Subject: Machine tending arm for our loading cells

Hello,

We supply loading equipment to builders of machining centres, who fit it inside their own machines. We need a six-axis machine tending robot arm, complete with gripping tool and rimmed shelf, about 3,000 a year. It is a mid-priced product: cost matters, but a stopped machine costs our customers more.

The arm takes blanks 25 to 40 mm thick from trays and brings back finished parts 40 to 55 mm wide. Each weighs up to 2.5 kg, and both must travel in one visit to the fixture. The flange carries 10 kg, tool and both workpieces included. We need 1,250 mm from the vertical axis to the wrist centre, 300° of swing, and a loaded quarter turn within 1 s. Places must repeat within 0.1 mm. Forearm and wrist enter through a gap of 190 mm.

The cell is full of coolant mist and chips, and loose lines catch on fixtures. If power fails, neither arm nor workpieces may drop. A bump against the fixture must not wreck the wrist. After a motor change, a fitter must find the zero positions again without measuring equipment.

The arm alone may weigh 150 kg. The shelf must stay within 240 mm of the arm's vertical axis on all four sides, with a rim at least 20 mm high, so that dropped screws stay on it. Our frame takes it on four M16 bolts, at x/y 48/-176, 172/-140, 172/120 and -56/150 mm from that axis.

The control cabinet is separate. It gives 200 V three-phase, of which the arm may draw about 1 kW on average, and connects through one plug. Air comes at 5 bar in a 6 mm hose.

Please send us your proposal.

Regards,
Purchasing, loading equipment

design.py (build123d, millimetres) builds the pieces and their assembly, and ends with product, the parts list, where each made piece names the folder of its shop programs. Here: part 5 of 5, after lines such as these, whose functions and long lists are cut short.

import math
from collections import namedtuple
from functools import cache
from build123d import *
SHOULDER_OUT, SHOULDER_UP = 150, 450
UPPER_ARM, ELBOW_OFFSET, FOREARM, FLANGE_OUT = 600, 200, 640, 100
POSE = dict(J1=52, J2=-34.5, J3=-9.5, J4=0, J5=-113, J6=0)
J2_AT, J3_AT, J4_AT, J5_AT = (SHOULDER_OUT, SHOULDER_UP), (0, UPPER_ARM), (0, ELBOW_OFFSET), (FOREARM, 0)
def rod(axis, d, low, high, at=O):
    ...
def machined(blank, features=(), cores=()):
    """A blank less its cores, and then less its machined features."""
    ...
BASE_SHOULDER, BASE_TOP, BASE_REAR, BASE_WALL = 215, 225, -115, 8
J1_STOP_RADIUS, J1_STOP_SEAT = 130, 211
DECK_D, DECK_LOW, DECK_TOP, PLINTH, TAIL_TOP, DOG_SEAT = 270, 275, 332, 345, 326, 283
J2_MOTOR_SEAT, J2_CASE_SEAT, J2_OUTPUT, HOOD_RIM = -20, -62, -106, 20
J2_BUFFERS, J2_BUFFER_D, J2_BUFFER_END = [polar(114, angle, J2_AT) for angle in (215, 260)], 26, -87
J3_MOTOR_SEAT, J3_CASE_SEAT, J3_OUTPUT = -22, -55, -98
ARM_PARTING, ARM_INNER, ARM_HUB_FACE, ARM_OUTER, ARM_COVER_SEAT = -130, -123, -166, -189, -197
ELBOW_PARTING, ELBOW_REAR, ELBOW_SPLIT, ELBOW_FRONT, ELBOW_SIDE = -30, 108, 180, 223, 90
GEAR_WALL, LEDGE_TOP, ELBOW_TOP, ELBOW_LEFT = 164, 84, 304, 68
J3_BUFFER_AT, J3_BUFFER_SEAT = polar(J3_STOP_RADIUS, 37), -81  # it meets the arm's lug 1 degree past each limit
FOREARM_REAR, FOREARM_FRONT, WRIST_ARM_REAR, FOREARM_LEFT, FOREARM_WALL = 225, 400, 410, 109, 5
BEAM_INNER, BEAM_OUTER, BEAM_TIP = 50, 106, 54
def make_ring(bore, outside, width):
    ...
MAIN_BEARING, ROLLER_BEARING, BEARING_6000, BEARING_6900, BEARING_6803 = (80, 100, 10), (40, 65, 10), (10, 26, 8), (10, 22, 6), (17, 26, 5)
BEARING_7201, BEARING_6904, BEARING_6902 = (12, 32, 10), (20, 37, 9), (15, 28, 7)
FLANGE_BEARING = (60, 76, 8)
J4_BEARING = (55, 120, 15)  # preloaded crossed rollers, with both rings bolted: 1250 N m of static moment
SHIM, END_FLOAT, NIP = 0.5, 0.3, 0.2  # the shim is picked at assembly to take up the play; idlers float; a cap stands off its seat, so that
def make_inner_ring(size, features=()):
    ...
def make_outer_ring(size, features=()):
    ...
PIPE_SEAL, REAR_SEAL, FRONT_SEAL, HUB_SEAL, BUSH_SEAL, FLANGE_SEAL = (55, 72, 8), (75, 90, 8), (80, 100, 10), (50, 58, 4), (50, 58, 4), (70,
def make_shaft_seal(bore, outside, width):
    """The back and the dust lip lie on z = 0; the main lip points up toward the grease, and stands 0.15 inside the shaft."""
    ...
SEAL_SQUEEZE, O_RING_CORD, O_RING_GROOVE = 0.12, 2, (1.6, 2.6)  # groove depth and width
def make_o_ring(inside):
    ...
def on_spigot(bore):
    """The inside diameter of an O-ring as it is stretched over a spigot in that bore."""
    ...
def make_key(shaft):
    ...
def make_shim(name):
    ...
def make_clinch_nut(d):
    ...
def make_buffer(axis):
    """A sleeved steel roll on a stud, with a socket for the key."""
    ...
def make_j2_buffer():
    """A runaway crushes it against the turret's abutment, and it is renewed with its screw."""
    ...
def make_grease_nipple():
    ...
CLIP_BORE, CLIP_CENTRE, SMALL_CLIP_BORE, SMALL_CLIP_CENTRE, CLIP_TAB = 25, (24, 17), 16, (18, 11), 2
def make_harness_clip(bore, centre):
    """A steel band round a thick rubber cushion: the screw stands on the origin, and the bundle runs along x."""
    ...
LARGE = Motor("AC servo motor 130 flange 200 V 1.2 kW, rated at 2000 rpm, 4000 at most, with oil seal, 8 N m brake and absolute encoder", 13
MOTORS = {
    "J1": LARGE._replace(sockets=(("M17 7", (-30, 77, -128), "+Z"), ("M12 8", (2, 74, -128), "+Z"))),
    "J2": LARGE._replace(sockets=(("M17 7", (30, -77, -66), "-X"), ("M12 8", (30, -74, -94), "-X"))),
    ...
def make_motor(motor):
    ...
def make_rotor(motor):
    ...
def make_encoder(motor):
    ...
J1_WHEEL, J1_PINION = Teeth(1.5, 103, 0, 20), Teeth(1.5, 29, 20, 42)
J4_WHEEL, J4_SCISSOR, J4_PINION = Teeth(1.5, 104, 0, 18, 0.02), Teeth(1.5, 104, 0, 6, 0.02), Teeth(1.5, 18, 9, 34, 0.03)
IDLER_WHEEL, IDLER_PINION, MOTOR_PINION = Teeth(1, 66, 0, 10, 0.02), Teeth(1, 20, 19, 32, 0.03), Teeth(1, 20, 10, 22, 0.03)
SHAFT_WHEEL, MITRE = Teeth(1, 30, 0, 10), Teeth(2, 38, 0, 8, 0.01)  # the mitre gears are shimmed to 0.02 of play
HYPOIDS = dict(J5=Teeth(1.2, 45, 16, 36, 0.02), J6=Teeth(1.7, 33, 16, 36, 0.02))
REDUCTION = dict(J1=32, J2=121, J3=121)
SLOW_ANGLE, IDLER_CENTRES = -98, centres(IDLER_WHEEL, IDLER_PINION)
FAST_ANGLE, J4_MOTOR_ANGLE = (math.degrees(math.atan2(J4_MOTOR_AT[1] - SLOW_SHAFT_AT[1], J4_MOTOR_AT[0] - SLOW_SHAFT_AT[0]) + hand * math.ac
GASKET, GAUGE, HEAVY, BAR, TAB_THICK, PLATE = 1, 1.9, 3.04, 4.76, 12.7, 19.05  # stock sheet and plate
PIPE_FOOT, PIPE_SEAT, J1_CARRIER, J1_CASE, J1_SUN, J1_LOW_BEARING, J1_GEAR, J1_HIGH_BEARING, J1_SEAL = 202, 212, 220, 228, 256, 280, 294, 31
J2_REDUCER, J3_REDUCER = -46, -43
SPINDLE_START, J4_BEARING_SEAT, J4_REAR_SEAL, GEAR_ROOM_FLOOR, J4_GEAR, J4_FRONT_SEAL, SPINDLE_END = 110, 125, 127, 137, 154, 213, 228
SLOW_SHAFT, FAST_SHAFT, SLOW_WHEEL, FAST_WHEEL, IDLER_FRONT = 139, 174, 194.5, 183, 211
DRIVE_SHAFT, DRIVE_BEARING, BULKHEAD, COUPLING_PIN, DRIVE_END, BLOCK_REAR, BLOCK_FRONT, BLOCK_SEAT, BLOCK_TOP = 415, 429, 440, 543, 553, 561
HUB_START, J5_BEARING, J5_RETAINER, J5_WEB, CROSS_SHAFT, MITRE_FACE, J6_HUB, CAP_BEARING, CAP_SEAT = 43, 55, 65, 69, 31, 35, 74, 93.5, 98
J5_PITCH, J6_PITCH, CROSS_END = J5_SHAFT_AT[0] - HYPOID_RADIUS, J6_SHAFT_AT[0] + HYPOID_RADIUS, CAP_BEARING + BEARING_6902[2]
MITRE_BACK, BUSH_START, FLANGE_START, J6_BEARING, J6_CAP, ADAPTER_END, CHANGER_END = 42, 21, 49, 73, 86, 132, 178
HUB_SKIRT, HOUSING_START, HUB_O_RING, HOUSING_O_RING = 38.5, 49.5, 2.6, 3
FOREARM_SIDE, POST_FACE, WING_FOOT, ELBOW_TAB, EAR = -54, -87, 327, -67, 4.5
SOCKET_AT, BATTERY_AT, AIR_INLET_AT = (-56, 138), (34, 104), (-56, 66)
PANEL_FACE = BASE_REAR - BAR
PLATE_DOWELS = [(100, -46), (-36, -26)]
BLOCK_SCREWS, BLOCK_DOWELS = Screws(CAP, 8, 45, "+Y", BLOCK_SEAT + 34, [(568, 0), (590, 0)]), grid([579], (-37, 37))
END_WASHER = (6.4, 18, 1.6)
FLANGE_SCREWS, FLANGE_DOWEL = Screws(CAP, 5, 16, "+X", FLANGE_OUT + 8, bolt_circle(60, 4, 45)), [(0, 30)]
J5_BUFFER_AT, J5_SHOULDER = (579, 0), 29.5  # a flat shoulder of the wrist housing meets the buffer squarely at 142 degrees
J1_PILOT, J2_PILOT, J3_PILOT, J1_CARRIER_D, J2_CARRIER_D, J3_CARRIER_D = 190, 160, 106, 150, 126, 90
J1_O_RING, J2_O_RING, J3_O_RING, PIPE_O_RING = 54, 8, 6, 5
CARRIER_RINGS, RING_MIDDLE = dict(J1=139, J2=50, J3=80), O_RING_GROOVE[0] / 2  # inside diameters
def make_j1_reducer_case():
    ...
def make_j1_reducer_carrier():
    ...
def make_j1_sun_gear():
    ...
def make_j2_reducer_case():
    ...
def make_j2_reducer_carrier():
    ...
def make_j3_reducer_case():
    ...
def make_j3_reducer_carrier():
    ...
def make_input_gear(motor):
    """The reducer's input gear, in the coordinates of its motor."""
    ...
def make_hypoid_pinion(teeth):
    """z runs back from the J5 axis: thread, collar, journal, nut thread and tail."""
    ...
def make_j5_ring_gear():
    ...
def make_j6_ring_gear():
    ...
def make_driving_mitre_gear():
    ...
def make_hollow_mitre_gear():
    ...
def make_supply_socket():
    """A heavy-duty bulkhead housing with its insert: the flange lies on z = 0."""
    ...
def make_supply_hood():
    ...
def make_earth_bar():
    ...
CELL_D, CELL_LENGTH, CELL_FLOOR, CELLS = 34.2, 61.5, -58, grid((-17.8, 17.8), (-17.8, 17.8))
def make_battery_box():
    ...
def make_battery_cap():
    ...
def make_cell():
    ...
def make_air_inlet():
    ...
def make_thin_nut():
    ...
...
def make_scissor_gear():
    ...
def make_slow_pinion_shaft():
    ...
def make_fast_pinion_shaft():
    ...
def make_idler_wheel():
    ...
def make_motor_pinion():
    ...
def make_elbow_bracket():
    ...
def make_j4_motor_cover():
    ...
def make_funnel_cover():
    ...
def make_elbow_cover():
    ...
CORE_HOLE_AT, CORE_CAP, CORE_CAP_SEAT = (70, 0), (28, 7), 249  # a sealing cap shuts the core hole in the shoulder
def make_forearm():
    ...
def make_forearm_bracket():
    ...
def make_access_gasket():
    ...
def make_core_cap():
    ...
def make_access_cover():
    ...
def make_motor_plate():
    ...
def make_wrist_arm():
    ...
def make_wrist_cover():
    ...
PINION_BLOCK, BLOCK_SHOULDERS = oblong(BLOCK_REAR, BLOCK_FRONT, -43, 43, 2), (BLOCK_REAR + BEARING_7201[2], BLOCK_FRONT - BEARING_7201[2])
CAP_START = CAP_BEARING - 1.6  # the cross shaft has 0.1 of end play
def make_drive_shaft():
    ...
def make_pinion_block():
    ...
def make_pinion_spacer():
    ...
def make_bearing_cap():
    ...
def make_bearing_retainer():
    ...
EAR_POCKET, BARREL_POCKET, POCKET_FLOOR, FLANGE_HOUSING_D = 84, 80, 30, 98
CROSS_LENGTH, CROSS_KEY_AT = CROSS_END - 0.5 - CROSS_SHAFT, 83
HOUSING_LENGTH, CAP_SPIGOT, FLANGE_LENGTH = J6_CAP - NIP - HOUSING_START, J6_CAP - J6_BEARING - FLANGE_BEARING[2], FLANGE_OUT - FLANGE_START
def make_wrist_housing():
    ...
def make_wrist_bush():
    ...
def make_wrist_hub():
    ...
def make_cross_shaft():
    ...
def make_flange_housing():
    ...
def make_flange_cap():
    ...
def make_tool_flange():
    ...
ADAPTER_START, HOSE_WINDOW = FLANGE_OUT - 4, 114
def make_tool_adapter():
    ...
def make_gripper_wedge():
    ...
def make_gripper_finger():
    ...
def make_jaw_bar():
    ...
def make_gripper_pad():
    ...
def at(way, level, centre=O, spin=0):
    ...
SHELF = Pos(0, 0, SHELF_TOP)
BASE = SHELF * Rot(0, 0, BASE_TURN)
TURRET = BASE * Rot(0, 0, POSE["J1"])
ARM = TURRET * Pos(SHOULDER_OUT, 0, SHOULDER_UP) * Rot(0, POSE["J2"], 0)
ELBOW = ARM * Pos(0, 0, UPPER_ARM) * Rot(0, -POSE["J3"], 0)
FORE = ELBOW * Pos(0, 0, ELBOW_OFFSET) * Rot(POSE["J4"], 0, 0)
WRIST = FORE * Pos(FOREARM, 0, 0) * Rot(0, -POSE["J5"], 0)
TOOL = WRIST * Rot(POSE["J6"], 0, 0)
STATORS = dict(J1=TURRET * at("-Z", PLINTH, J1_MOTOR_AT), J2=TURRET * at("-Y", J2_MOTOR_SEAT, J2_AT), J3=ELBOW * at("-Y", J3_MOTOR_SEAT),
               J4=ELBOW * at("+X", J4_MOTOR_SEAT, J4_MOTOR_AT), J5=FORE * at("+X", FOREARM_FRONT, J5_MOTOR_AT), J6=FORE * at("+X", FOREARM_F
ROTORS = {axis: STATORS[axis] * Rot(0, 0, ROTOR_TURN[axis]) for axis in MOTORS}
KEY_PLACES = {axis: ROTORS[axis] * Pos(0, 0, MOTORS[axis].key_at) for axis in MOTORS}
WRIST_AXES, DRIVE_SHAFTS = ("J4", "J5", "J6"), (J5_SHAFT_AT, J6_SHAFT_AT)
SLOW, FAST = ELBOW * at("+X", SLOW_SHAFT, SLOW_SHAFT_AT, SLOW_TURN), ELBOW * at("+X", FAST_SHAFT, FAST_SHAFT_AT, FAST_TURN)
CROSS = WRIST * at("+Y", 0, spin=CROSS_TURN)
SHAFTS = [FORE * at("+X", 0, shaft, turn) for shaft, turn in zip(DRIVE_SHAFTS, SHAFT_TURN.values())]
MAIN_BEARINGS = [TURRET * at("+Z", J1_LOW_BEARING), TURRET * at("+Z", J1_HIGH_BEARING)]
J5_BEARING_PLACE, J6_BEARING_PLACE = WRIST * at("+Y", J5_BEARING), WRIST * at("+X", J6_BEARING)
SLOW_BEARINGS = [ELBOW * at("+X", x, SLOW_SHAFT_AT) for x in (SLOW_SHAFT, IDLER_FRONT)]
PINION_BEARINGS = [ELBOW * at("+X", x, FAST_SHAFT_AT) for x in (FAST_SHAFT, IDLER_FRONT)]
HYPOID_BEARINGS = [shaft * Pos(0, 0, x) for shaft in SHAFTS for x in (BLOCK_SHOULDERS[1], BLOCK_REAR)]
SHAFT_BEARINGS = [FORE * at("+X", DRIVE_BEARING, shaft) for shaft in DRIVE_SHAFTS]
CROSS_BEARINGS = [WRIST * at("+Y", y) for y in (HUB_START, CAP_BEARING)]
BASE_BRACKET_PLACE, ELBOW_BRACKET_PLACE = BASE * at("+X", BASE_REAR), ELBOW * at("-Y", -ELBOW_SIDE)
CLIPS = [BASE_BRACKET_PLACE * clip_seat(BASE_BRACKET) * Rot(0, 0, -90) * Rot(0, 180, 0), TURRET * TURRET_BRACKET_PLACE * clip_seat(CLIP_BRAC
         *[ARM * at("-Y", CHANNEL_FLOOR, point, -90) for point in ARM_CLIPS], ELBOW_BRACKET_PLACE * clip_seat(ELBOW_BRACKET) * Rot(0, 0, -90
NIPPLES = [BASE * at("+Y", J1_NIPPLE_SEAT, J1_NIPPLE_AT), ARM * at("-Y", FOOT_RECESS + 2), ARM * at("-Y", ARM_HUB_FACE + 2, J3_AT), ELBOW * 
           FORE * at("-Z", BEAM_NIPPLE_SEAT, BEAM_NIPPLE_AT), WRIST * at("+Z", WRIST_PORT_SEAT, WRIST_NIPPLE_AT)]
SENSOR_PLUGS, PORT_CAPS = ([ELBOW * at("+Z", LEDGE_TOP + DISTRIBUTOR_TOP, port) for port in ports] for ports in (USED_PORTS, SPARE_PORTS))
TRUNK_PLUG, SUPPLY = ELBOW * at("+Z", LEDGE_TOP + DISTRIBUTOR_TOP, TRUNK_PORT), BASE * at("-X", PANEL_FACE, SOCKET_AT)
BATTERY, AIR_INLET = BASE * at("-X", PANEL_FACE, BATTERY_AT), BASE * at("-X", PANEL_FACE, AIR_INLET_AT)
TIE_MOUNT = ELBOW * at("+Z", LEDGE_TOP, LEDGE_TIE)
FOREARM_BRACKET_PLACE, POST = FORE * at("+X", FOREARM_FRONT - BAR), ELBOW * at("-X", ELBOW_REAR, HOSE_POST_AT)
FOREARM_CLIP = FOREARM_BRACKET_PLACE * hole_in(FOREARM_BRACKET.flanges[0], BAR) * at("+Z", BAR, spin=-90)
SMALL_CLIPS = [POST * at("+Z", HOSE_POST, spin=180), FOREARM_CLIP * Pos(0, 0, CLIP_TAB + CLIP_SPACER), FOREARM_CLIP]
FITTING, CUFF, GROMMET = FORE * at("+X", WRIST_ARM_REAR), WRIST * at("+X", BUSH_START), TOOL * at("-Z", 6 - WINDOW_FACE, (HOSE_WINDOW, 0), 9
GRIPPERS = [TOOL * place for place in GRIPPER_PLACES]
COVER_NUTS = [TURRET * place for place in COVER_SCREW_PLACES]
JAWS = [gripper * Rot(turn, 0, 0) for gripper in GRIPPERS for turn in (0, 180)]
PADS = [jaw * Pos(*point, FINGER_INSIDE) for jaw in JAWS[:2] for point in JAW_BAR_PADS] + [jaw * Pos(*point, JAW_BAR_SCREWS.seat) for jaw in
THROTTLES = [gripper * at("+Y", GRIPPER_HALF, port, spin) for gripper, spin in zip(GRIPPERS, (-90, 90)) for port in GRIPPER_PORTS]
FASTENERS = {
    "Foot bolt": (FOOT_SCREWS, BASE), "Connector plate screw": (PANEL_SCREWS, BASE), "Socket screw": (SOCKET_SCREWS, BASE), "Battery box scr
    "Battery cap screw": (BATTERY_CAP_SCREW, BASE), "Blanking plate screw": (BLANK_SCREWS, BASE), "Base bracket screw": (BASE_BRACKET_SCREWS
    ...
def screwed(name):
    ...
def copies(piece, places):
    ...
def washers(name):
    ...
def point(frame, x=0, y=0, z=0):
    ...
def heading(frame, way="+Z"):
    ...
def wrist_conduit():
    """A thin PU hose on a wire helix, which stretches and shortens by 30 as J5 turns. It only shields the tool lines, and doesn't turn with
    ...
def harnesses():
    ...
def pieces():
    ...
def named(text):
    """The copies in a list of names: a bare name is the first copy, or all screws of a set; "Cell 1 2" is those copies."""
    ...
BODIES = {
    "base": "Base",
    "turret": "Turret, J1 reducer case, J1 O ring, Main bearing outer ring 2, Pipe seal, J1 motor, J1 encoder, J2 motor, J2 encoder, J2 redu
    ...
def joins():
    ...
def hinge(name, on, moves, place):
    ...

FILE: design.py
def joints():
    running = [("centre gear", "turret", MAIN_BEARINGS[1]), ("J4 slow shaft", "elbow", SLOW), ("J4 fast shaft", "elbow", FAST), ("J5 shaft", "forearm", SHAFT_BEARINGS[0]), ("J6 shaft", "forearm", SHAFT_BEARINGS[1]),
               ("J6 cross shaft", "wrist", CROSS_BEARINGS[0]), *[(f"{axis} rotor", on, STATORS[axis]) for axis, on in zip(MOTORS, ("turret", "turret", "elbow", "elbow", "forearm", "forearm"))]]
    return [hinge("J1", "base", "turret", BASE * at("+Z", J1_SUN)), hinge("J2", "turret", "upper arm", ARM * at("+Y", J2_CASE_SEAT)), hinge("J3", "upper arm", "elbow", ELBOW * at("-Y", J3_CASE_SEAT)),
            hinge("J4", "elbow", "forearm", FORE * at("+X", J4_GEAR)), hinge("J5", "forearm", "wrist", WRIST * at("-Y", J5_BEARING)), hinge("J6", "wrist", "flange", J6_BEARING_PLACE),
            *[hinge(name, on, name, place) for name, on, place in running],
            {"name": "overload", "type": "slide", "on": "flange", "moves": "hand", "at": point(TOOL, COUPLING_RIM), "axis": heading(TOOL, "+X"), "range": [-COUPLING_STROKE, 0], "holds_by": named("Overload plate, Overload coupling")},
            *[{"name": f"jaw {k}", "type": "slide", "on": "hand", "moves": f"jaw {k}", "at": point(jaw, 40, 0, 20), "axis": heading(jaw), "range": [-JAW_STROKE, JAW_STROKE]} for k, jaw in enumerate(JAWS, 1)]]

def couples():
    geared = [("J1 rotor", "centre gear", J1_WHEEL.count / J1_PINION.count, "J1 pinion, Centre gear"), ("J4 slow shaft", "J4", -J4_WHEEL.count / J4_PINION.count, "Slow pinion shaft, Spindle gear"),
              ("J4 fast shaft", "J4 slow shaft", -IDLER_WHEEL.count / IDLER_PINION.count, "Fast pinion shaft, Idler wheel 1"), ("J4 rotor", "J4 fast shaft", -IDLER_WHEEL.count / MOTOR_PINION.count, "Motor pinion 1, Idler wheel 2"),
              ("J5 shaft", "J5", HYPOIDS["J5"].count, "J5 hypoid pinion, J5 hypoid ring"), ("J5 rotor", "J5 shaft", -SHAFT_WHEEL.count / MOTOR_PINION.count, "Motor pinion 2, Drive shaft 1"), ("J6 cross shaft", "J6", -1, "Driving mitre gear, Hollow mitre gear"),
              ("J6 rotor", "J6 shaft", -SHAFT_WHEEL.count / MOTOR_PINION.count, "Motor pinion 3, Drive shaft 2")]
    units = [("centre gear", "J1", REDUCTION["J1"], "J1 reducer input, J1 reducer carrier"), ("J2 rotor", "J2", -REDUCTION["J2"], "J2 reducer input, J2 reducer carrier"),
             ("J3 rotor", "J3", -REDUCTION["J3"], "J3 reducer input, J3 reducer carrier"), ("J6 shaft", "J6 cross shaft", HYPOIDS["J6"].count, "J6 hypoid pinion, J6 hypoid ring")]
    stages = units[:-1] + geared[:-1] + units[-1:] + geared[-1:]
    return [{"follows": stage[0], "drive": stage[1], "ratio": stage[2], "between": named(stage[3])} | ({"unit": True} if stage in units else {}) for stage in stages]


def drives():
    # Motor N m x ratio x efficiency: J1 5.7 x 113.7 x 0.78, J2 5.7 x 121 x 0.8, J3 3.2 x 121 x 0.8, J4 1.27 x 63 x 0.92, J5 0.64 x 67.5 x 0.7, J6 0.48 x 49.5 x 0.7.
    # The peaks are the amplifiers' limits: on J2 and J3 the 2.5 x rated that the reducers allow in starting, which takes 2.7 and 2 x the motors' rated torque.
    # At full speed the motors turn at 3980, 3830, 4240, 4200, 4500 and 4950 rpm.
    ratings = dict(J1=(420, 1000, 210), J2=(550, 1500, 190), J3=(245, 610, 210), J4=(45, 90, 400), J5=(30, 65, 400), J6=(15, 20, 600))  # N m rated and peak, degrees a second
    axes = [{"joint": axis, "by": named(f"{axis} motor, {axis} rotor"), "rated": rated, "peak": peak, "speed": speed, "brake": True} | ({"with": "J5"} if axis == "J6" else {}) for axis, (rated, peak, speed) in ratings.items()]
    # One piston and wedge move both jaws of a gripper; each jaw is listed with its half of the force
    return axes + [{"joint": f"jaw {k}", "by": named(f"Gripper body {(k + 1) // 2}, Gripper jaw {k}"), "rated": 200, "peak": 240, "speed": 100} for k in (1, 2, 3, 4)]


# ---------------------------------------------------------------- order of assembly
def put(frame, way, travel, *names):
    """A step for each name, all from the same side."""
    return [{"put": named(name), "from": heading(frame, way), "travel": travel} for name in names]


def screw_in(*names, sunk=3):
    steps = []
    for name in names:
        words = name.split()
        screws, *frames = FASTENERS[" ".join(word for word in words if not word.isdigit())]
        first = int(named(name)[0].rpartition("-")[2]) - 1
        steps += put(frames[first // len(screws.points)], screws.way, screws.length + sunk, name)
    return steps


def group(name, first, *steps):
    return [{"group": name, "steps": [{"put": named(first)}, *[step for some in steps for step in some]]}]


def bearing(name, *numbers):
    return ", ".join(f"{name} bearing {ring} ring {k}" for k in numbers for ring in ("inner", "outer"))


def motor_group(axis, key, gear, screw):
    return group(f"{axis} motor set", f"{axis} motor, {axis} rotor, {axis} encoder", put(ROTORS[axis], "+X", 20, key), put(ROTORS[axis], "+Z", 60, gear), screw_in(screw))


def order():
    stages = [
        [{"put": named("Shelf plate")}], put(SHELF, "+Z", 60, "Shelf rim"), put(SHELF, "-Y", 30, "Shelf tab"), put(BASE, "+Z", 60, "Base", "Foot washer 1 2 3 4", "Stop buffer 1"), screw_in("Foot bolt", "Base plug"),
        # J1
        group("pipe", "Cable pipe", put(BASE, "-Z", 15, "Pipe O ring", "Pipe bush 1"), put(BASE, "+Z", 15, "Pipe bush 2")), put(BASE, "+Z", 40, "@pipe"), screw_in("Pipe screw"), put(BASE, "+Y", 12, "Grease nipple 1"),
        group("J1 input", "J1 reducer input", put(BASE, "-Z", 50, bearing("Main", 1))), put(BASE, "+Z", 140, "J1 carrier O ring", "J1 reducer carrier, J1 reducer case", "@J1 input", "J1 O ring"), screw_in("J1 carrier screw"),
        put(BASE, "+Z", 70, "Centre gear", bearing("Main", 2), "Bearing shim 1"), screw_in("Centre gear screw"), group("turret", "Turret", put(BASE, "-Z", 90, "Pipe seal", "Stop dog"), screw_in("Stop dog screw")),
        put(BASE, "+Z", 140, "@turret"), screw_in("Turret screw"),
        motor_group("J1", "Large key 1", "J1 pinion", "J1 pinion set screw"), put(BASE, "+Z", 80, "Large motor O ring 1", "@J1 motor set"), screw_in("J1 motor screw", "Grease outlet screw 1 2"),
        # J2
        group("J2 reducer", "J2 reducer case, J2 reducer carrier", put(TURRET, "+Y", 20, "J2 O ring")), put(TURRET, "-Y", 60, "@J2 reducer"), screw_in("J2 case screw"), put(TURRET, "-Y", 30, "J2 buffer 1 2"), screw_in("J2 buffer screw", sunk=8),
        motor_group("J2", "Large key 2", "J2 reducer input", "J2 shaft screw"), put(TURRET, "+Y", 120, "Large motor O ring 2", "@J2 motor set"), screw_in("J2 motor screw"),
        group("turret bracket", "Turret bracket", put(CLIPS[1], "-Z", 10, "Clip nut 2")), put(BASE, "+Z", 20, "@turret bracket"), screw_in("Turret bracket screw"), put(BASE, "+Z", 50, "Harness clip 2"), screw_in("Clip screw 2"),
        put(ARM, "-Y", 60, "J2 carrier O ring", "Upper arm", "J2 washer", "Grease nipple 2 3", "Harness clip 3 4"), screw_in("J2 output screw", "Clip screw 3 4"),
        # J3 and J4
        put(ARM, "+Y", 60, "J3 carrier O ring", "J3 reducer carrier, J3 reducer case", "J3 O ring"), screw_in("J3 carrier screw"),
        # Wheels and bearings are pressed on at the bench, each shaft standing on its own end. The three shafts are then meshed in a carrying jig, which lowers them into the housing together.
        group("spindle", "J4 spindle", put(FORE, "+X", 100, "Scissor gear", "Scissor spring 1 2 3 4", "Spindle gear"), screw_in("Spindle gear screw", sunk=75)),
        group("slow shaft", "Slow pinion shaft", put(SLOW, "+X", 20, "Wheel key 1"), put(SLOW, "+Z", 40, "Idler wheel 1", bearing("Slow", 2)), put(SLOW, "-Z", 20, bearing("Slow", 1))),
        group("fast shaft", "Fast pinion shaft", put(FAST, "+X", 20, "Wheel key 2"), put(FAST, "-Z", 30, "Idler wheel 2", bearing("Pinion", 1)), put(FAST, "+Z", 20, bearing("Pinion", 2))),
        group("J4 gears", "@spindle", put(ELBOW * Rot(SLOW_ANGLE, 0, 0), "+Y", 40, "@slow shaft"), put(ELBOW * Rot(FAST_ANGLE, 0, 0), "+Y", 40, "@fast shaft")),
        motor_group("J4", "Small key 1", "Motor pinion 1", "Pinion set screw 1"),
        group("elbow bracket", "Elbow bracket", put(CLIPS[4], "-Z", 3, "Clip nut 3")),
        group("elbow", "Elbow housing", put(ELBOW, "-X", 40, "Rear seal", bearing("J4", 1)), screw_in("J4 bearing screw", sunk=10), put(ELBOW, "+X", 130, "@J4 gears"), screw_in("Spindle screw", sunk=62),
              put(ELBOW, "+X", 130, "Case dowel 1 2", "Gear case", "Front seal"),
              screw_in("Gear case screw"), put(ELBOW, "-Y", 40, "J3 buffer", "Grease nipple 4", "@elbow bracket"), screw_in("Elbow bracket screw", "Grease outlet screw 3 4 5", "Grease outlet screw 6")),
        put(ELBOW, "+Y", 60, "@elbow", "J3 washer"), screw_in("J3 case screw", sunk=12), put(ELBOW, "-X", 40, "@J4 motor set"), screw_in("J4 motor screw"),
        motor_group("J3", "Medium key", "J3 reducer input", "J3 shaft screw"), put(ELBOW, "+Y", 120, "J3 motor O ring", "@J3 motor set"), screw_in("J3 motor screw"),
        # forearm
        group("forearm", "Forearm", put(FORE, "-X", 30, "Core cap"), screw_in("Forearm plug screw", sunk=12)), put(FORE, "+X", 40, "@forearm"), screw_in("Forearm screw", "Roof plug"),
        motor_group("J5", "Small key 2", "Motor pinion 2", "Pinion set screw 2"), motor_group("J6", "Small key 3", "Motor pinion 3", "Pinion set screw 3"),
        group("motor plate", "Motor plate", put(FORE, "+X", 30, "Conduit fitting"), put(FORE, "-X", 40, "Fitting nut", "Plate dowel 1 2", "@J5 motor set"), screw_in("J5 motor screw"), put(FORE, "-X", 160, "@J6 motor set"), screw_in("J6 motor screw"),
              put(FORE, "-X", 20, "Forearm bracket"), screw_in("Forearm bracket screw"), put(FORE, "+Z", 20, "Small clip 3", "Clip spacer", "Small clip 2"), screw_in("Clip screw 7")),
        *[group(f"{axis} pinion", f"{axis} hypoid pinion", put(FORE, "-X", 70, bearing("Hypoid", 2 * k - 1), f"Pinion spacer {k}", f"Pinion shim {k}"))
          + group(f"{axis} shaft", f"Drive shaft {k}", put(FORE, "+X", 130, bearing("Shaft", k))) for k, axis in enumerate(HYPOIDS, 1)],
        group("pinion block", "Pinion block", put(FORE, "+X", 70, "@J5 pinion", "@J6 pinion"), put(FORE, "-X", 45, bearing("Hypoid", 2), bearing("Hypoid", 4), "Pinion nut 1 2")),
        # wrist
        group("flange", "Flange housing", put(WRIST, "-X", 10, "Barrel O ring"), put(WRIST, "+X", 60, bearing("Flange", 1), "Tool flange"), put(WRIST, "-X", 60, "Flange shim", "Hollow mitre gear"), screw_in("Mitre gear screw", sunk=12), put(WRIST, "-X", 10, "Bush seal")),
        group("hub", "Wrist hub", put(WRIST, "-Y", 10, "Hub O ring")),
        group("cross shaft", "Cross shaft", put(CROSS, "+Z", 80, "Driving mitre gear"), screw_in("Cross shaft screw"), put(CROSS, "+Z", 80, "Mitre shim", bearing("Cross", 1), "@hub", "J6 ring shim"),
              put(CROSS, "+X", 20, "Cross key 1"), put(CROSS, "-X", 20, "Cross key 2")),
        group("wrist", "Wrist housing", put(WRIST, "+X", 60, "Wrist bush", "@flange", "Flange cap O ring", "Flange cap", "Flange seal"), put(WRIST, "+Y", 40, "@cross shaft"), screw_in("Hub screw"),
              put(WRIST, "+Z", 12, "Grease nipple 6"), screw_in("Flange cap screw", "Grease outlet screw 8")),
        group("wrist arm", "Wrist arm", put(FORE, "+Y", 60, bearing("Roller", 1), "Bearing retainer", "Block dowel 1 2"), put(FORE, "-Y", 14, "J5 buffer", "Hub seal"), put(FORE, "-Z", 12, "Grease nipple 5"),
              screw_in("Retainer screw", "Grease outlet screw 7"), put(FORE, "-Y", 60, "@wrist"), put(FORE, "+Y", 60, "Stem shim", "J5 hypoid ring"), screw_in("J5 ring screw"),
              put(FORE, "+Y", 60, "@pinion block", "J6 hypoid ring", "Cap shim", "Bearing cap", bearing("Cap", 1), "End washer"), screw_in("Pinion block screw", "J6 ring screw"),
              put(FORE, "-X", 170, "@J5 shaft", "@J6 shaft"), *[put(shaft, "+X", 40, f"Spring pin {k}") for k, shaft in enumerate(SHAFTS, 1)]),
        put(FORE, "+X", 140, "@motor plate", "@wrist arm"), screw_in("Wrist arm screw", sunk=40), screw_in("Bulkhead screw"), put(FORE, "+Y", 20, "Wrist cover"), screw_in("Wrist cover screw"),
        put(WRIST, "-X", 20, "Conduit cuff"), put(TOOL, "+X", 30, "Tool dowel", "Tool adapter"), screw_in("Tool screw", sunk=30),
        # harness
        put(ELBOW, "-X", 30, "Funnel cover", "Hose post", "Small clip 1"), screw_in("Funnel screw", "Clip screw 6"), put(CLIPS[4], "+Z", 30, "Harness clip 5"), screw_in("Clip screw 5"),
        put(ELBOW, "+Z", 30, "Distributor", "Valve manifold", "Tie mount"), screw_in("Distributor screw", "Manifold screw"), put(ELBOW, "+Z", 20, "Trunk plug", "Signal plug 1 2 3 4", "Port cap 1 2 3 4"),
        put(TOOL, "-Z", 20, "Hose grommet"), put(TOOL, "+X", 80, "Overload coupling, Overload plate"), screw_in("Coupling screw", sunk=45), put(TOOL, "+Y", 20, "Port block"), screw_in("Port block screw", sunk=25),
        group("base bracket", "Base bracket", put(CLIPS[0], "-Z", 10, "Clip nut 1")),
        group("connector plate", "Connector plate", put(BASE, "+X", 20, "@base bracket", "Earth bar"), screw_in("Base bracket screw", "Earth screw"), put(CLIPS[0], "+Z", 20, "Harness clip 1"), screw_in("Clip screw 1"),
              put(BASE, "-X", 80, "Air inlet", "Supply socket", "Battery box", "Blanking gasket", "Blanking plate"), put(BASE, "+X", 20, "Inlet nut"), screw_in("Socket screw", "Battery box screw", "Blanking plate screw")),
        put(BASE, "-X", 160, "Connector gasket", "@connector plate"), screw_in("Connector plate screw"), put(BASE, "-X", 80, "Cell 1 2 3 4", "Battery cap"), screw_in("Battery cap screw"),
        # covers
        put(ARM, "-Y", 20, "Arm cover"), screw_in("Arm cover screw"), put(FORE, "-Y", 20, "Access gasket", "Access cover"), screw_in("Access cover screw"),
        group("closing plate", "Closing plate", *[put(place, "-Z", 5, f"Cover nut {k}") for k, place in enumerate(COVER_NUTS, 1)]),
        put(TURRET, "+Z", 40, "@closing plate"), screw_in("Closing plate screw"), put(TURRET, "-X", 150, "Cable cover"), screw_in("Cable cover screw"),
        put(TURRET, "+Y", 170, "Shoulder cover"), screw_in("Shoulder ear screw", "Shoulder cover screw 1", "Shoulder cover screw 2", "Shoulder cover screw 3 4"),
        put(ELBOW, "+Y", 170, "Elbow cover"), screw_in("Elbow ear screw", "Elbow cover screw"), put(ELBOW, "+Y", 110, "J4 motor cover"), screw_in("J4 cover screw"),
        # tooling
        put(TOOL, "+X", 30, "Gripper wedge"), screw_in("Wedge screw", sunk=45),
        *[put(place, "+X", 30, f"Gripper body {k}, Gripper jaw {2 * k - 1} {2 * k}") + screw_in(f"Gripper screw {2 * k - 1} {2 * k}") for k, place in enumerate(GRIPPERS, 1)],
        *[put(place, "+X", 30, f"Gripper finger {k}") + screw_in(f"Finger screw {2 * k - 1} {2 * k}") for k, place in enumerate(JAWS, 1)],
        *[put(place, "+Z", 10, f"Throttle {k}") for k, place in enumerate(THROTTLES, 1)],
        *[put(place, "+X", 30, f"Jaw bar {k}") + screw_in(f"Jaw bar screw {2 * k - 1} {2 * k}") for k, place in enumerate(JAWS[:2], 1)],
        *[put(place, "+X", 20, f"Gripper pad {2 * k - 1} {2 * k}") + screw_in(f"Pad screw {2 * k - 1} {2 * k}") for k, place in enumerate(JAWS, 1)],
        put(BASE, "-X", 30, "Supply plug"), screw_in("Earth lead screw"),
    ]
    return [step for stage in stages for step in stage]


def move(seconds, jaws=None, **angles):
    target = {axis: angle - POSE[axis] for axis, angle in angles.items()}
    return {"move": target | ({f"jaw {k + 1}": jaws[k // 2] * JAW_STROKE for k in range(4)} if jaws else {}), "seconds": seconds}


if __name__ == "__main__":
    assembly = Compound(children=[
        SHELF * Pos(0, 0, -PLATE) * make_shelf_plate(),  # Shelf plate-1
        SHELF * make_shelf_rim(),  # Shelf rim-1
        SHELF * at("-Y", SHELF_FRONT - BAR) * make_shelf_tab(),  # Shelf tab-1
        BASE * make_base(),  # Base-1
        *washers("Foot washer"),  # Foot washer
        BASE * at("+X", PANEL_FACE) * make_connector_plate(),  # Connector plate-1
        BASE * at("+X", BASE_REAR) * make_connector_gasket(),  # Connector gasket-1
        BASE * at("+X", PANEL_FACE - GASKET) * make_blanking_gasket(),  # Blanking gasket-1
        BASE * at("+X", PANEL_FACE - GASKET - GAUGE) * make_blanking_plate(),  # Blanking plate-1
        BASE * make_earth_bar(),  # Earth bar-1
        BASE_BRACKET_PLACE * make_base_bracket(),  # Base bracket-1
        SUPPLY * make_supply_socket(),  # Supply socket-1
        SUPPLY * make_supply_hood(),  # Supply plug-1
        BATTERY * make_battery_box(),  # Battery box-1
        BATTERY * make_battery_cap(),  # Battery cap-1
        *copies(make_cell(), [BATTERY * Pos(*cell, CELL_FLOOR) for cell in CELLS]),  # Cell
        AIR_INLET * make_air_inlet(),  # Air inlet-1
        BASE * at("+X", BASE_REAR, AIR_INLET_AT) * make_thin_nut(),  # Inlet nut-1
        BASE * at("+Z", J1_STOP_SEAT, (J1_STOP_RADIUS, 0)) * make_buffer("J1"),  # Stop buffer-1
        *copies(make_j2_buffer(), [TURRET * at("-Y", J2_CASE_SEAT, point) for point in J2_BUFFERS]),  # J2 buffer
        ELBOW * at("-Y", J3_BUFFER_SEAT, J3_BUFFER_AT) * make_buffer("J3"),  # J3 buffer-1
        FORE * at("-Y", BEAM_INNER, J5_BUFFER_AT) * make_buffer("J5"),  # J5 buffer-1
        *copies(make_grease_nipple(), NIPPLES),  # Grease nipple
        *copies(make_harness_clip(CLIP_BORE, CLIP_CENTRE), CLIPS),  # Harness clip
        *copies(make_harness_clip(SMALL_CLIP_BORE, SMALL_CLIP_CENTRE), SMALL_CLIPS),  # Small clip
        TIE_MOUNT * make_tie_mount(),  # Tie mount-1
        POST * make_standoff(HOSE_POST),  # Hose post-1
        FOREARM_BRACKET_PLACE * make_forearm_bracket(),  # Forearm bracket-1
        FOREARM_CLIP * Pos(0, 0, CLIP_TAB) * make_standoff(CLIP_SPACER),  # Clip spacer-1
        FITTING * make_conduit_fitting(),  # Conduit fitting-1
        FORE * at("-X", FOREARM_FRONT) * make_fitting_nut(),  # Fitting nut-1
        CUFF * make_conduit_cuff(),  # Conduit cuff-1
        CUFF * make_wrist_bush(),  # Wrist bush-1
        GROMMET * make_hose_grommet(),  # Hose grommet-1
        BASE * at("+Z", PIPE_FOOT) * make_cable_pipe(),  # Cable pipe-1
        *copies(make_pipe_bush(), [BASE * at("-Z", PIPE_FOOT), BASE * at("+Z", PIPE_FOOT + PIPE_LENGTH)]),  # Pipe bush
        BASE * at("+Z", PIPE_FOOT + PIPE_O_RING) * make_o_ring(on_spigot(PIPE_SEAL[0])),  # Pipe O ring-1
        BASE * at("+Z", J1_CARRIER) * make_j1_reducer_carrier(),  # J1 reducer carrier-1
        TURRET * at("+Z", J1_CASE) * make_j1_reducer_case(),  # J1 reducer case-1
        TURRET * at("+Z", J1_SUN) * make_j1_sun_gear(),  # J1 reducer input-1
        TURRET * at("+Z", J1_CASE + J1_O_RING) * make_o_ring(on_spigot(J1_PILOT)),  # J1 O ring-1
        TURRET * at("+Z", J1_GEAR) * make_centre_gear(),  # Centre gear-1
        *copies(make_inner_ring(MAIN_BEARING), MAIN_BEARINGS),  # Main bearing inner ring
        *copies(make_outer_ring(MAIN_BEARING), MAIN_BEARINGS),  # Main bearing outer ring
        TURRET * at("-Z", J1_SEAL + PIPE_SEAL[2]) * make_shaft_seal(*PIPE_SEAL),  # Pipe seal-1
        TURRET * make_turret(),  # Turret-1
        TURRET * at("+X", -J1_STOP_RADIUS - PLATE / 2, (0, DOG_SEAT)) * make_stop_dog(),  # Stop dog-1
        STATORS["J1"] * make_motor(MOTORS["J1"]),  # J1 motor-1
        ROTORS["J1"] * make_rotor(MOTORS["J1"]),  # J1 rotor-1
        STATORS["J1"] * make_encoder(MOTORS["J1"]),  # J1 encoder-1
        STATORS["J2"] * make_motor(MOTORS["J2"]),  # J2 motor-1
        ROTORS["J2"] * make_rotor(MOTORS["J2"]),  # J2 rotor-1
        STATORS["J2"] * make_encoder(MOTORS["J2"]),  # J2 encoder-1
        STATORS["J3"] * make_motor(MOTORS["J3"]),  # J3 motor-1
        ROTORS["J3"] * make_rotor(MOTORS["J3"]),  # J3 rotor-1
        STATORS["J3"] * make_encoder(MOTORS["J3"]),  # J3 encoder-1
        STATORS["J4"] * make_motor(MOTORS["J4"]),  # J4 motor-1
        ROTORS["J4"] * make_rotor(MOTORS["J4"]),  # J4 rotor-1
        STATORS["J4"] * make_encoder(MOTORS["J4"]),  # J4 encoder-1
        STATORS["J5"] * make_motor(MOTORS["J5"]),  # J5 motor-1
        ROTORS["J5"] * make_rotor(MOTORS["J5"]),  # J5 rotor-1
        STATORS["J5"] * make_encoder(MOTORS["J5"]),  # J5 encoder-1
        STATORS["J6"] * make_motor(MOTORS["J6"]),  # J6 motor-1
        ROTORS["J6"] * make_rotor(MOTORS["J6"]),  # J6 rotor-1
        STATORS["J6"] * make_encoder(MOTORS["J6"]),  # J6 encoder-1
        ROTORS["J1"] * Pos(0, 0, J1_PINION_START) * make_j1_pinion(),  # J1 pinion-1
        *copies(make_motor_pinion(), [ROTORS[axis] * Pos(0, 0, MOTOR_PINION_START) for axis in WRIST_AXES]),  # Motor pinion
        *copies(make_key(19), [KEY_PLACES["J1"], KEY_PLACES["J2"]]),  # Large key
        KEY_PLACES["J3"] * make_key(14),  # Medium key-1
        *copies(make_key(9), [KEY_PLACES[axis] for axis in WRIST_AXES]),  # Small key
        *copies(make_key(12), [SLOW * Pos(0, 0, SLOW_KEY_AT), FAST * Pos(0, 0, FAST_KEY_AT)]),  # Wheel key
        *copies(make_key(17), [CROSS * at("+Z", CROSS_KEY_AT, spin=spin) for spin in (0, 180)]),  # Cross key
        *copies(make_o_ring(LARGE.pilot), [STATORS[axis] * Pos(0, 0, RING_MIDDLE) for axis in ("J1", "J2")]),  # Large motor O ring
        STATORS["J3"] * Pos(0, 0, RING_MIDDLE) * make_o_ring(MOTORS["J3"].pilot),  # J3 motor O ring-1
        BASE * at("+Z", J1_CARRIER + RING_MIDDLE) * make_o_ring(CARRIER_RINGS["J1"]),  # J1 carrier O ring-1
        ARM * at("+Y", J2_OUTPUT + RING_MIDDLE) * make_o_ring(CARRIER_RINGS["J2"]),  # J2 carrier O ring-1
        ARM * at("+Y", J3_OUTPUT + RING_MIDDLE, J3_AT) * make_o_ring(CARRIER_RINGS["J3"]),  # J3 carrier O ring-1
        MAIN_BEARINGS[1] * Pos(0, 0, MAIN_BEARING[2]) * make_ring(92, MAIN_BEARING[1] - 0.2, SHIM),  # Bearing shim-1
        *copies(make_clinch_nut(6), [CLIPS[k] * at("-Z", -HEAVY) for k in (0, 1, 4)]),  # Clip nut
        *copies(make_clinch_nut(4), [place * at("-Z", 0) for place in COVER_NUTS]),  # Cover nut
        *washers("J2 washer"),  # J2 washer
        *washers("J3 washer"),  # J3 washer
        TURRET * TURRET_BRACKET_PLACE * make_turret_bracket(),  # Turret bracket-1
        TURRET * CABLE_COVER_PLACE * make_cable_cover(),  # Cable cover-1
        TURRET * WING_PLACE * make_closing_plate(),  # Closing plate-1
        TURRET * make_shoulder_cover(),  # Shoulder cover-1
        TURRET * at("-Y", J2_REDUCER, J2_AT) * make_j2_reducer_case(),  # J2 reducer case-1
        TURRET * at("-Y", J2_REDUCER - J2_O_RING, J2_AT) * make_o_ring(on_spigot(J2_PILOT)),  # J2 O ring-1
        ARM * at("-Y", J2_REDUCER) * make_j2_reducer_carrier(),  # J2 reducer carrier-1
        ROTORS["J2"] * make_input_gear(MOTORS["J2"]),  # J2 reducer input-1
        ARM * make_upper_arm(),  # Upper arm-1
        ARM * at("-Y", ARM_COVER_SEAT) * make_arm_cover(),  # Arm cover-1
        ARM * at("-Y", J3_REDUCER, J3_AT) * make_j3_reducer_carrier(),  # J3 reducer carrier-1
        ELBOW * at("-Y", J3_REDUCER) * make_j3_reducer_case(),  # J3 reducer case-1
        ELBOW * at("-Y", J3_REDUCER - J3_O_RING) * make_o_ring(on_spigot(J3_PILOT)),  # J3 O ring-1
        ROTORS["J3"] * make_input_gear(MOTORS["J3"]),  # J3 reducer input-1
        ELBOW * make_elbow_housing(),  # Elbow housing-1
        ELBOW * make_gear_case(),  # Gear case-1
        *copies(machined(rod("Z", 5, 0, 12)), [ELBOW * at("+X", ELBOW_SPLIT - 6, point) for point in CASE_DOWELS]),  # Case dowel
        ELBOW * make_elbow_cover(),  # Elbow cover-1
        ELBOW * at("-Y", ELBOW_LEFT + GAUGE) * make_j4_motor_cover(),  # J4 motor cover-1
        ELBOW * make_funnel_cover(),  # Funnel cover-1
        ELBOW_BRACKET_PLACE * make_elbow_bracket(),  # Elbow bracket-1
        ELBOW * at("+Z", LEDGE_TOP) * make_distributor(),  # Distributor-1
        ELBOW * at("+Z", LEDGE_TOP) * make_valve_block(),  # Valve manifold-1
        *copies(make_sensor_plug(), SENSOR_PLUGS),  # Signal plug
        *copies(make_port_cap(), PORT_CAPS),  # Port cap
        TRUNK_PLUG * make_trunk_plug(),  # Trunk plug-1
        SLOW * make_slow_pinion_shaft(),  # Slow pinion shaft-1
        FAST * make_fast_pinion_shaft(),  # Fast pinion shaft-1
        *copies(make_idler_wheel(), [SLOW * Pos(0, 0, SLOW_WHEEL - SLOW_SHAFT), FAST * Pos(0, 0, FAST_WHEEL - FAST_SHAFT)]),  # Idler wheel
        *copies(make_inner_ring(BEARING_6000), SLOW_BEARINGS),  # Slow bearing inner ring
        *copies(make_outer_ring(BEARING_6000), SLOW_BEARINGS),  # Slow bearing outer ring
        *copies(make_inner_ring(BEARING_6900), PINION_BEARINGS),  # Pinion bearing inner ring
        *copies(make_outer_ring(BEARING_6900), PINION_BEARINGS),  # Pinion bearing outer ring
        FORE * at("+X", SPINDLE_START) * make_j4_spindle(),  # J4 spindle-1
        FORE * at("+X", SPINDLE_START) * make_inner_ring(J4_BEARING, J4_INNER_RING_CUTS),  # J4 bearing inner ring-1
        ELBOW * at("+X", SPINDLE_START, J4_AT) * make_outer_ring(J4_BEARING, J4_OUTER_RING_CUTS),  # J4 bearing outer ring-1
        FORE * at("+X", J4_GEAR) * make_spindle_gear(),  # Spindle gear-1
        FORE * at("+X", J4_GEAR - J4_SCISSOR.end - 0.05) * make_scissor_gear(),  # Scissor gear-1
        *copies(make_scissor_spring(), [FORE * at("+X", J4_GEAR, spin=angle) * at("+Y", 0, (SPRING_RADIUS, 0)) for angle in SPRING_ANGLES]),  # Scissor spring
        FORE * at("+X", J4_REAR_SEAL) * make_shaft_seal(*REAR_SEAL),  # Rear seal-1
        FORE * at("-X", ELBOW_FRONT) * make_shaft_seal(*FRONT_SEAL),  # Front seal-1
        FORE * make_forearm(),  # Forearm-1
        FORE * at("-Y", FOREARM_SIDE) * make_access_gasket(),  # Access gasket-1
        FORE * at("-Y", FOREARM_SIDE - GASKET) * make_access_cover(),  # Access cover-1
        FORE * at("+X", CORE_CAP_SEAT - CORE_CAP[1], CORE_HOLE_AT) * make_core_cap(),  # Core cap-1
        FORE * make_motor_plate(),  # Motor plate-1
        *copies(machined(rod("Z", 5, 0, 24)), [FORE * at("+X", FOREARM_FRONT - 7, point) for point in PLATE_DOWELS]),  # Plate dowel
        FORE * make_wrist_arm(),  # Wrist arm-1
        FORE * at("-Y", BEAM_OUTER + HEAVY) * make_wrist_cover(),  # Wrist cover-1
        *copies(make_drive_shaft(), [shaft * Pos(0, 0, DRIVE_SHAFT) for shaft in SHAFTS]),  # Drive shaft
        *copies(make_inner_ring(BEARING_6803), SHAFT_BEARINGS),  # Shaft bearing inner ring
        *copies(make_outer_ring(BEARING_6803), SHAFT_BEARINGS),  # Shaft bearing outer ring
        *copies(make_ring(1.8, 3, 14), [shaft * at("+X", -7, (0, COUPLING_PIN)) for shaft in SHAFTS]),  # Spring pin
        FORE * make_pinion_block(),  # Pinion block-1
        *copies(machined(rod("Z", 6, 0, 14)), [FORE * at("+Y", BLOCK_SEAT - 7, point) for point in BLOCK_DOWELS]),  # Block dowel
        SHAFTS[0] * at("-Z", FOREARM) * make_hypoid_pinion(HYPOIDS["J5"]),  # J5 hypoid pinion-1
        SHAFTS[1] * at("-Z", FOREARM) * make_hypoid_pinion(HYPOIDS["J6"]),  # J6 hypoid pinion-1

        *copies(make_inner_ring(BEARING_7201), HYPOID_BEARINGS),  # Hypoid bearing inner ring
        *copies(make_outer_ring(BEARING_7201), HYPOID_BEARINGS),  # Hypoid bearing outer ring
        *copies(make_pinion_spacer(), [shaft * Pos(0, 0, BLOCK_SHOULDERS[0] + SHIM) for shaft in SHAFTS]),  # Pinion spacer
        *copies(make_shim("Pinion"), [shaft * Pos(0, 0, BLOCK_SHOULDERS[0]) for shaft in SHAFTS]),  # Pinion shim
        *copies(make_thin_nut(), [shaft * at("-Z", BLOCK_REAR) for shaft in SHAFTS]),  # Pinion nut
        WRIST * at("+Y", J5_PITCH) * make_j5_ring_gear(),  # J5 hypoid ring-1
        CROSS * at("-Z", J6_PITCH) * make_j6_ring_gear(),  # J6 hypoid ring-1
        WRIST * at("+Y", J5_RETAINER) * make_shim("Stem"),  # Stem shim-1
        TOOL * at("-X", J6_BEARING) * make_shim("Flange"),  # Flange shim-1
        CROSS * at("-Z", HUB_START) * make_shim("Mitre"),  # Mitre shim-1
        CROSS * at("-Z", J6_HUB) * make_shim("J6 ring"),  # J6 ring shim-1
        CROSS * at("-Z", CAP_BEARING) * make_shim("Cap"),  # Cap shim-1
        CROSS * Pos(0, 0, CROSS_END) * make_ring(*END_WASHER),  # End washer-1
        FORE * at("+Y", CAP_START, J5_AT) * make_bearing_cap(),  # Bearing cap-1
        FORE * at("+Y", BEAM_INNER, J5_AT) * make_shaft_seal(*HUB_SEAL),  # Hub seal-1
        FORE * at("+Y", J5_RETAINER, J5_AT) * make_bearing_retainer(),  # Bearing retainer-1
        J5_BEARING_PLACE * make_inner_ring(ROLLER_BEARING),  # Roller bearing inner ring-1
        J5_BEARING_PLACE * make_outer_ring(ROLLER_BEARING),  # Roller bearing outer ring-1
        J6_BEARING_PLACE * make_inner_ring(FLANGE_BEARING),  # Flange bearing inner ring-1
        J6_BEARING_PLACE * make_outer_ring(FLANGE_BEARING),  # Flange bearing outer ring-1
        WRIST * make_wrist_housing(),  # Wrist housing-1
        WRIST * at("+Y", HUB_SKIRT) * make_wrist_hub(),  # Wrist hub-1
        WRIST * at("+Y", HUB_SKIRT + HUB_O_RING) * make_o_ring(on_spigot(EAR_POCKET)),  # Hub O ring-1
        WRIST * at("+X", HOUSING_START + HOUSING_O_RING) * make_o_ring(on_spigot(BARREL_POCKET)),  # Barrel O ring-1
        WRIST * at("+X", J6_CAP - RING_MIDDLE) * make_o_ring(FLANGE_BEARING[1]),  # Flange cap O ring-1
        CROSS * Pos(0, 0, CROSS_SHAFT) * make_cross_shaft(),  # Cross shaft-1
        CROSS_BEARINGS[0] * make_inner_ring(BEARING_6904),  # Cross bearing inner ring-1
        CROSS_BEARINGS[0] * make_outer_ring(BEARING_6904),  # Cross bearing outer ring-1
        CROSS_BEARINGS[1] * make_inner_ring(BEARING_6902),  # Cap bearing inner ring-1
        CROSS_BEARINGS[1] * make_outer_ring(BEARING_6902),  # Cap bearing outer ring-1
        CROSS * make_driving_mitre_gear(),  # Driving mitre gear-1
        TOOL * at("+X", 0) * make_hollow_mitre_gear(),  # Hollow mitre gear-1
        TOOL * at("-X", MITRE_FACE + BUSH_SEAL[2]) * make_shaft_seal(BUSH_SEAL[0], BUSH_SEAL[1] + SEAL_SQUEEZE, BUSH_SEAL[2]),  # Bush seal-1
        WRIST * at("+X", HOUSING_START) * make_flange_housing(),  # Flange housing-1
        WRIST * at("+X", J6_CAP - CAP_SPIGOT) * make_flange_cap(),  # Flange cap-1
        WRIST * at("-X", J6_CAP + 9) * make_shaft_seal(*FLANGE_SEAL),  # Flange seal-1
        TOOL * at("+X", FLANGE_START) * make_tool_flange(),  # Tool flange-1
        TOOL * at("+X", FLANGE_OUT - 6, FLANGE_DOWEL[0]) * machined(rod("Z", 5, 0, 12)),  # Tool dowel-1
        TOOL * at("+X", ADAPTER_START) * make_tool_adapter(),  # Tool adapter-1
        TOOL * make_overload_coupling(),  # Overload coupling-1
        TOOL * make_overload_plate(),  # Overload plate-1
        TOOL * make_port_block(),  # Port block-1
        TOOL * make_gripper_wedge(),  # Gripper wedge-1
        *copies(make_gripper(), GRIPPERS),  # Gripper body
        *copies(make_gripper_jaw(), JAWS),  # Gripper jaw
        *copies(make_gripper_finger(), JAWS),  # Gripper finger
        *copies(make_jaw_bar(), JAWS[:2]),  # Jaw bar
        *copies(make_gripper_pad(), PADS),  # Gripper pad
        *copies(make_throttle(), THROTTLES),  # Throttle
        *screwed("Foot bolt"),  # Foot bolt
        *screwed("Connector plate screw"),  # Connector plate screw
        *screwed("Socket screw"),  # Socket screw
        *screwed("Battery box screw"),  # Battery box screw
        *screwed("Battery cap screw"),  # Battery cap screw
        *screwed("Blanking plate screw"),  # Blanking plate screw
        *screwed("Base bracket screw"),  # Base bracket screw
        *screwed("Pipe screw"),  # Pipe screw
        *screwed("J1 carrier screw"),  # J1 carrier screw
        *screwed("Centre gear screw"),  # Centre gear screw
        *screwed("Turret screw"),  # Turret screw
        *screwed("J1 motor screw"),  # J1 motor screw
        *screwed("J2 motor screw"),  # J2 motor screw
        *screwed("J2 case screw"),  # J2 case screw
        *screwed("Cable cover screw"),  # Cable cover screw
        *screwed("Shoulder ear screw"),  # Shoulder ear screw
        *screwed("Turret bracket screw"),  # Turret bracket screw
        *screwed("Closing plate screw"),  # Closing plate screw
        *screwed("Shoulder cover screw"),  # Shoulder cover screw
        *screwed("J1 pinion set screw"),  # J1 pinion set screw
        *screwed("Pinion set screw"),  # Pinion set screw
        *screwed("J2 shaft screw"),  # J2 shaft screw
        *screwed("J3 shaft screw"),  # J3 shaft screw
        *screwed("J2 output screw"),  # J2 output screw
        *screwed("J3 carrier screw"),  # J3 carrier screw
        *screwed("Arm cover screw"),  # Arm cover screw
        *screwed("Clip screw"),  # Clip screw
        *screwed("J3 case screw"),  # J3 case screw
        *screwed("J3 motor screw"),  # J3 motor screw
        *screwed("J4 motor screw"),  # J4 motor screw
        *screwed("Gear case screw"),  # Gear case screw
        *screwed("Funnel screw"),  # Funnel screw
        *screwed("Elbow cover screw"),  # Elbow cover screw
        *screwed("Elbow ear screw"),  # Elbow ear screw
        *screwed("Elbow bracket screw"),  # Elbow bracket screw
        *screwed("Grease outlet screw"),  # Grease outlet screw
        *screwed("Earth screw"),  # Earth screw
        *screwed("Distributor screw"),  # Distributor screw
        *screwed("Manifold screw"),  # Manifold screw
        *screwed("Spindle gear screw"),  # Spindle gear screw
        *screwed("Forearm screw"),  # Forearm screw
        *screwed("Access cover screw"),  # Access cover screw
        *screwed("J5 motor screw"),  # J5 motor screw
        *screwed("J6 motor screw"),  # J6 motor screw
        *screwed("Wrist arm screw"),  # Wrist arm screw
        *screwed("Bulkhead screw"),  # Bulkhead screw
        *screwed("Pinion block screw"),  # Pinion block screw
        *screwed("Retainer screw"),  # Retainer screw
        *screwed("Wrist cover screw"),  # Wrist cover screw
        *screwed("Hub screw"),  # Hub screw
        *screwed("J5 ring screw"),  # J5 ring screw
        *screwed("J6 ring screw"),  # J6 ring screw
        *screwed("Flange cap screw"),  # Flange cap screw
        *screwed("Mitre gear screw"),  # Mitre gear screw
        *screwed("Tool screw"),  # Tool screw
        *screwed("Coupling screw"),  # Coupling screw
        *screwed("Wedge screw"),  # Wedge screw
        *screwed("Gripper screw"),  # Gripper screw
        *screwed("Finger screw"),  # Finger screw
        *screwed("Pad screw"),  # Pad screw
        *screwed("Stop dog screw"),  # Stop dog screw
        *screwed("Roof plug"),  # Roof plug
        *screwed("Cross shaft screw"),  # Cross shaft screw
        *screwed("J2 buffer screw"),  # J2 buffer screw
        *screwed("J4 bearing screw"),  # J4 bearing screw
        *screwed("Spindle screw"),  # Spindle screw
        *screwed("Forearm bracket screw"),  # Forearm bracket screw
        *screwed("Base plug"),  # Base plug
        *screwed("Forearm plug screw"),  # Forearm plug screw
        *screwed("Earth lead screw"),  # Earth lead screw
        *screwed("J4 cover screw"),  # J4 cover screw
        *screwed("Port block screw"),  # Port block screw
        *screwed("Jaw bar screw"),  # Jaw bar screw
    ])

    product = {
        "name": "Six-axis machine tending robot arm",
        "yearly": 3000,
        "pieces": pieces(), "bodies": {body: named(text) for body, text in BODIES.items()}, "joins": joins(), "joints": joints(), "couples": couples(), "drives": drives(),
        "stops": [{"joint": f"jaw {k}", "at": end, "between": named(f"Gripper jaw {k}, Gripper body {(k + 1) // 2}")} for k in (1, 2, 3, 4) for end in (-JAW_STROKE, JAW_STROKE)]
        + [{"joint": "overload", "at": end, "between": named("Overload plate, Overload coupling")} for end in (-COUPLING_STROKE, 0)],
        "tools": [{"on": "Tool flange-1", "at": point(TOOL, FLANGE_OUT), "payload_kg": 10}],
        "harnesses": harnesses(), "cables": [wrist_conduit()], "order": order(),
        "show": [move(1.3, (1, 1), J1=60, J2=22, J3=-8, J5=-15, J6=90), move(0.4, (-1, 1)), move(0.7, J2=-10, J3=0), move(1.2, J1=-40, J2=20, J3=15, J4=90, J5=-45, J6=-90), move(0.4, (-1, -1)),
                 move(0.7, J6=90), move(0.4, (1, -1)), move(1.4, (0, 0), **POSE)],
        "tolerances": {
            "together": [["Elbow housing", "Gear case"], ["Forearm", "Motor plate"], ["Motor plate", "Wrist arm"], ["Pinion block", "Wrist arm"]],
            "Turret": {"general": "ISO 2768-mK", "datums": [[108, 0, DECK_LOW], [J1_PILOT / 2, 0, DECK_LOW + 8]],
                       "features": [{"at": [J1_PILOT / 2, 0, DECK_LOW + 8], "size": "H7", "ra": 1.6}, {"at": [SHOULDER_OUT + J2_PILOT / 2, J2_CASE_SEAT + 8, SHOULDER_UP], "size": "H8", "ra": 1.6}]},
        },
        "stands": False, "mounted": ["Shelf plate-1"],  # the machine's frame, which carries the shelf, is left off
        "spec": {"grams": 134000 + 4500 + 24500, "volts": 200, "watts": 1000},
    }
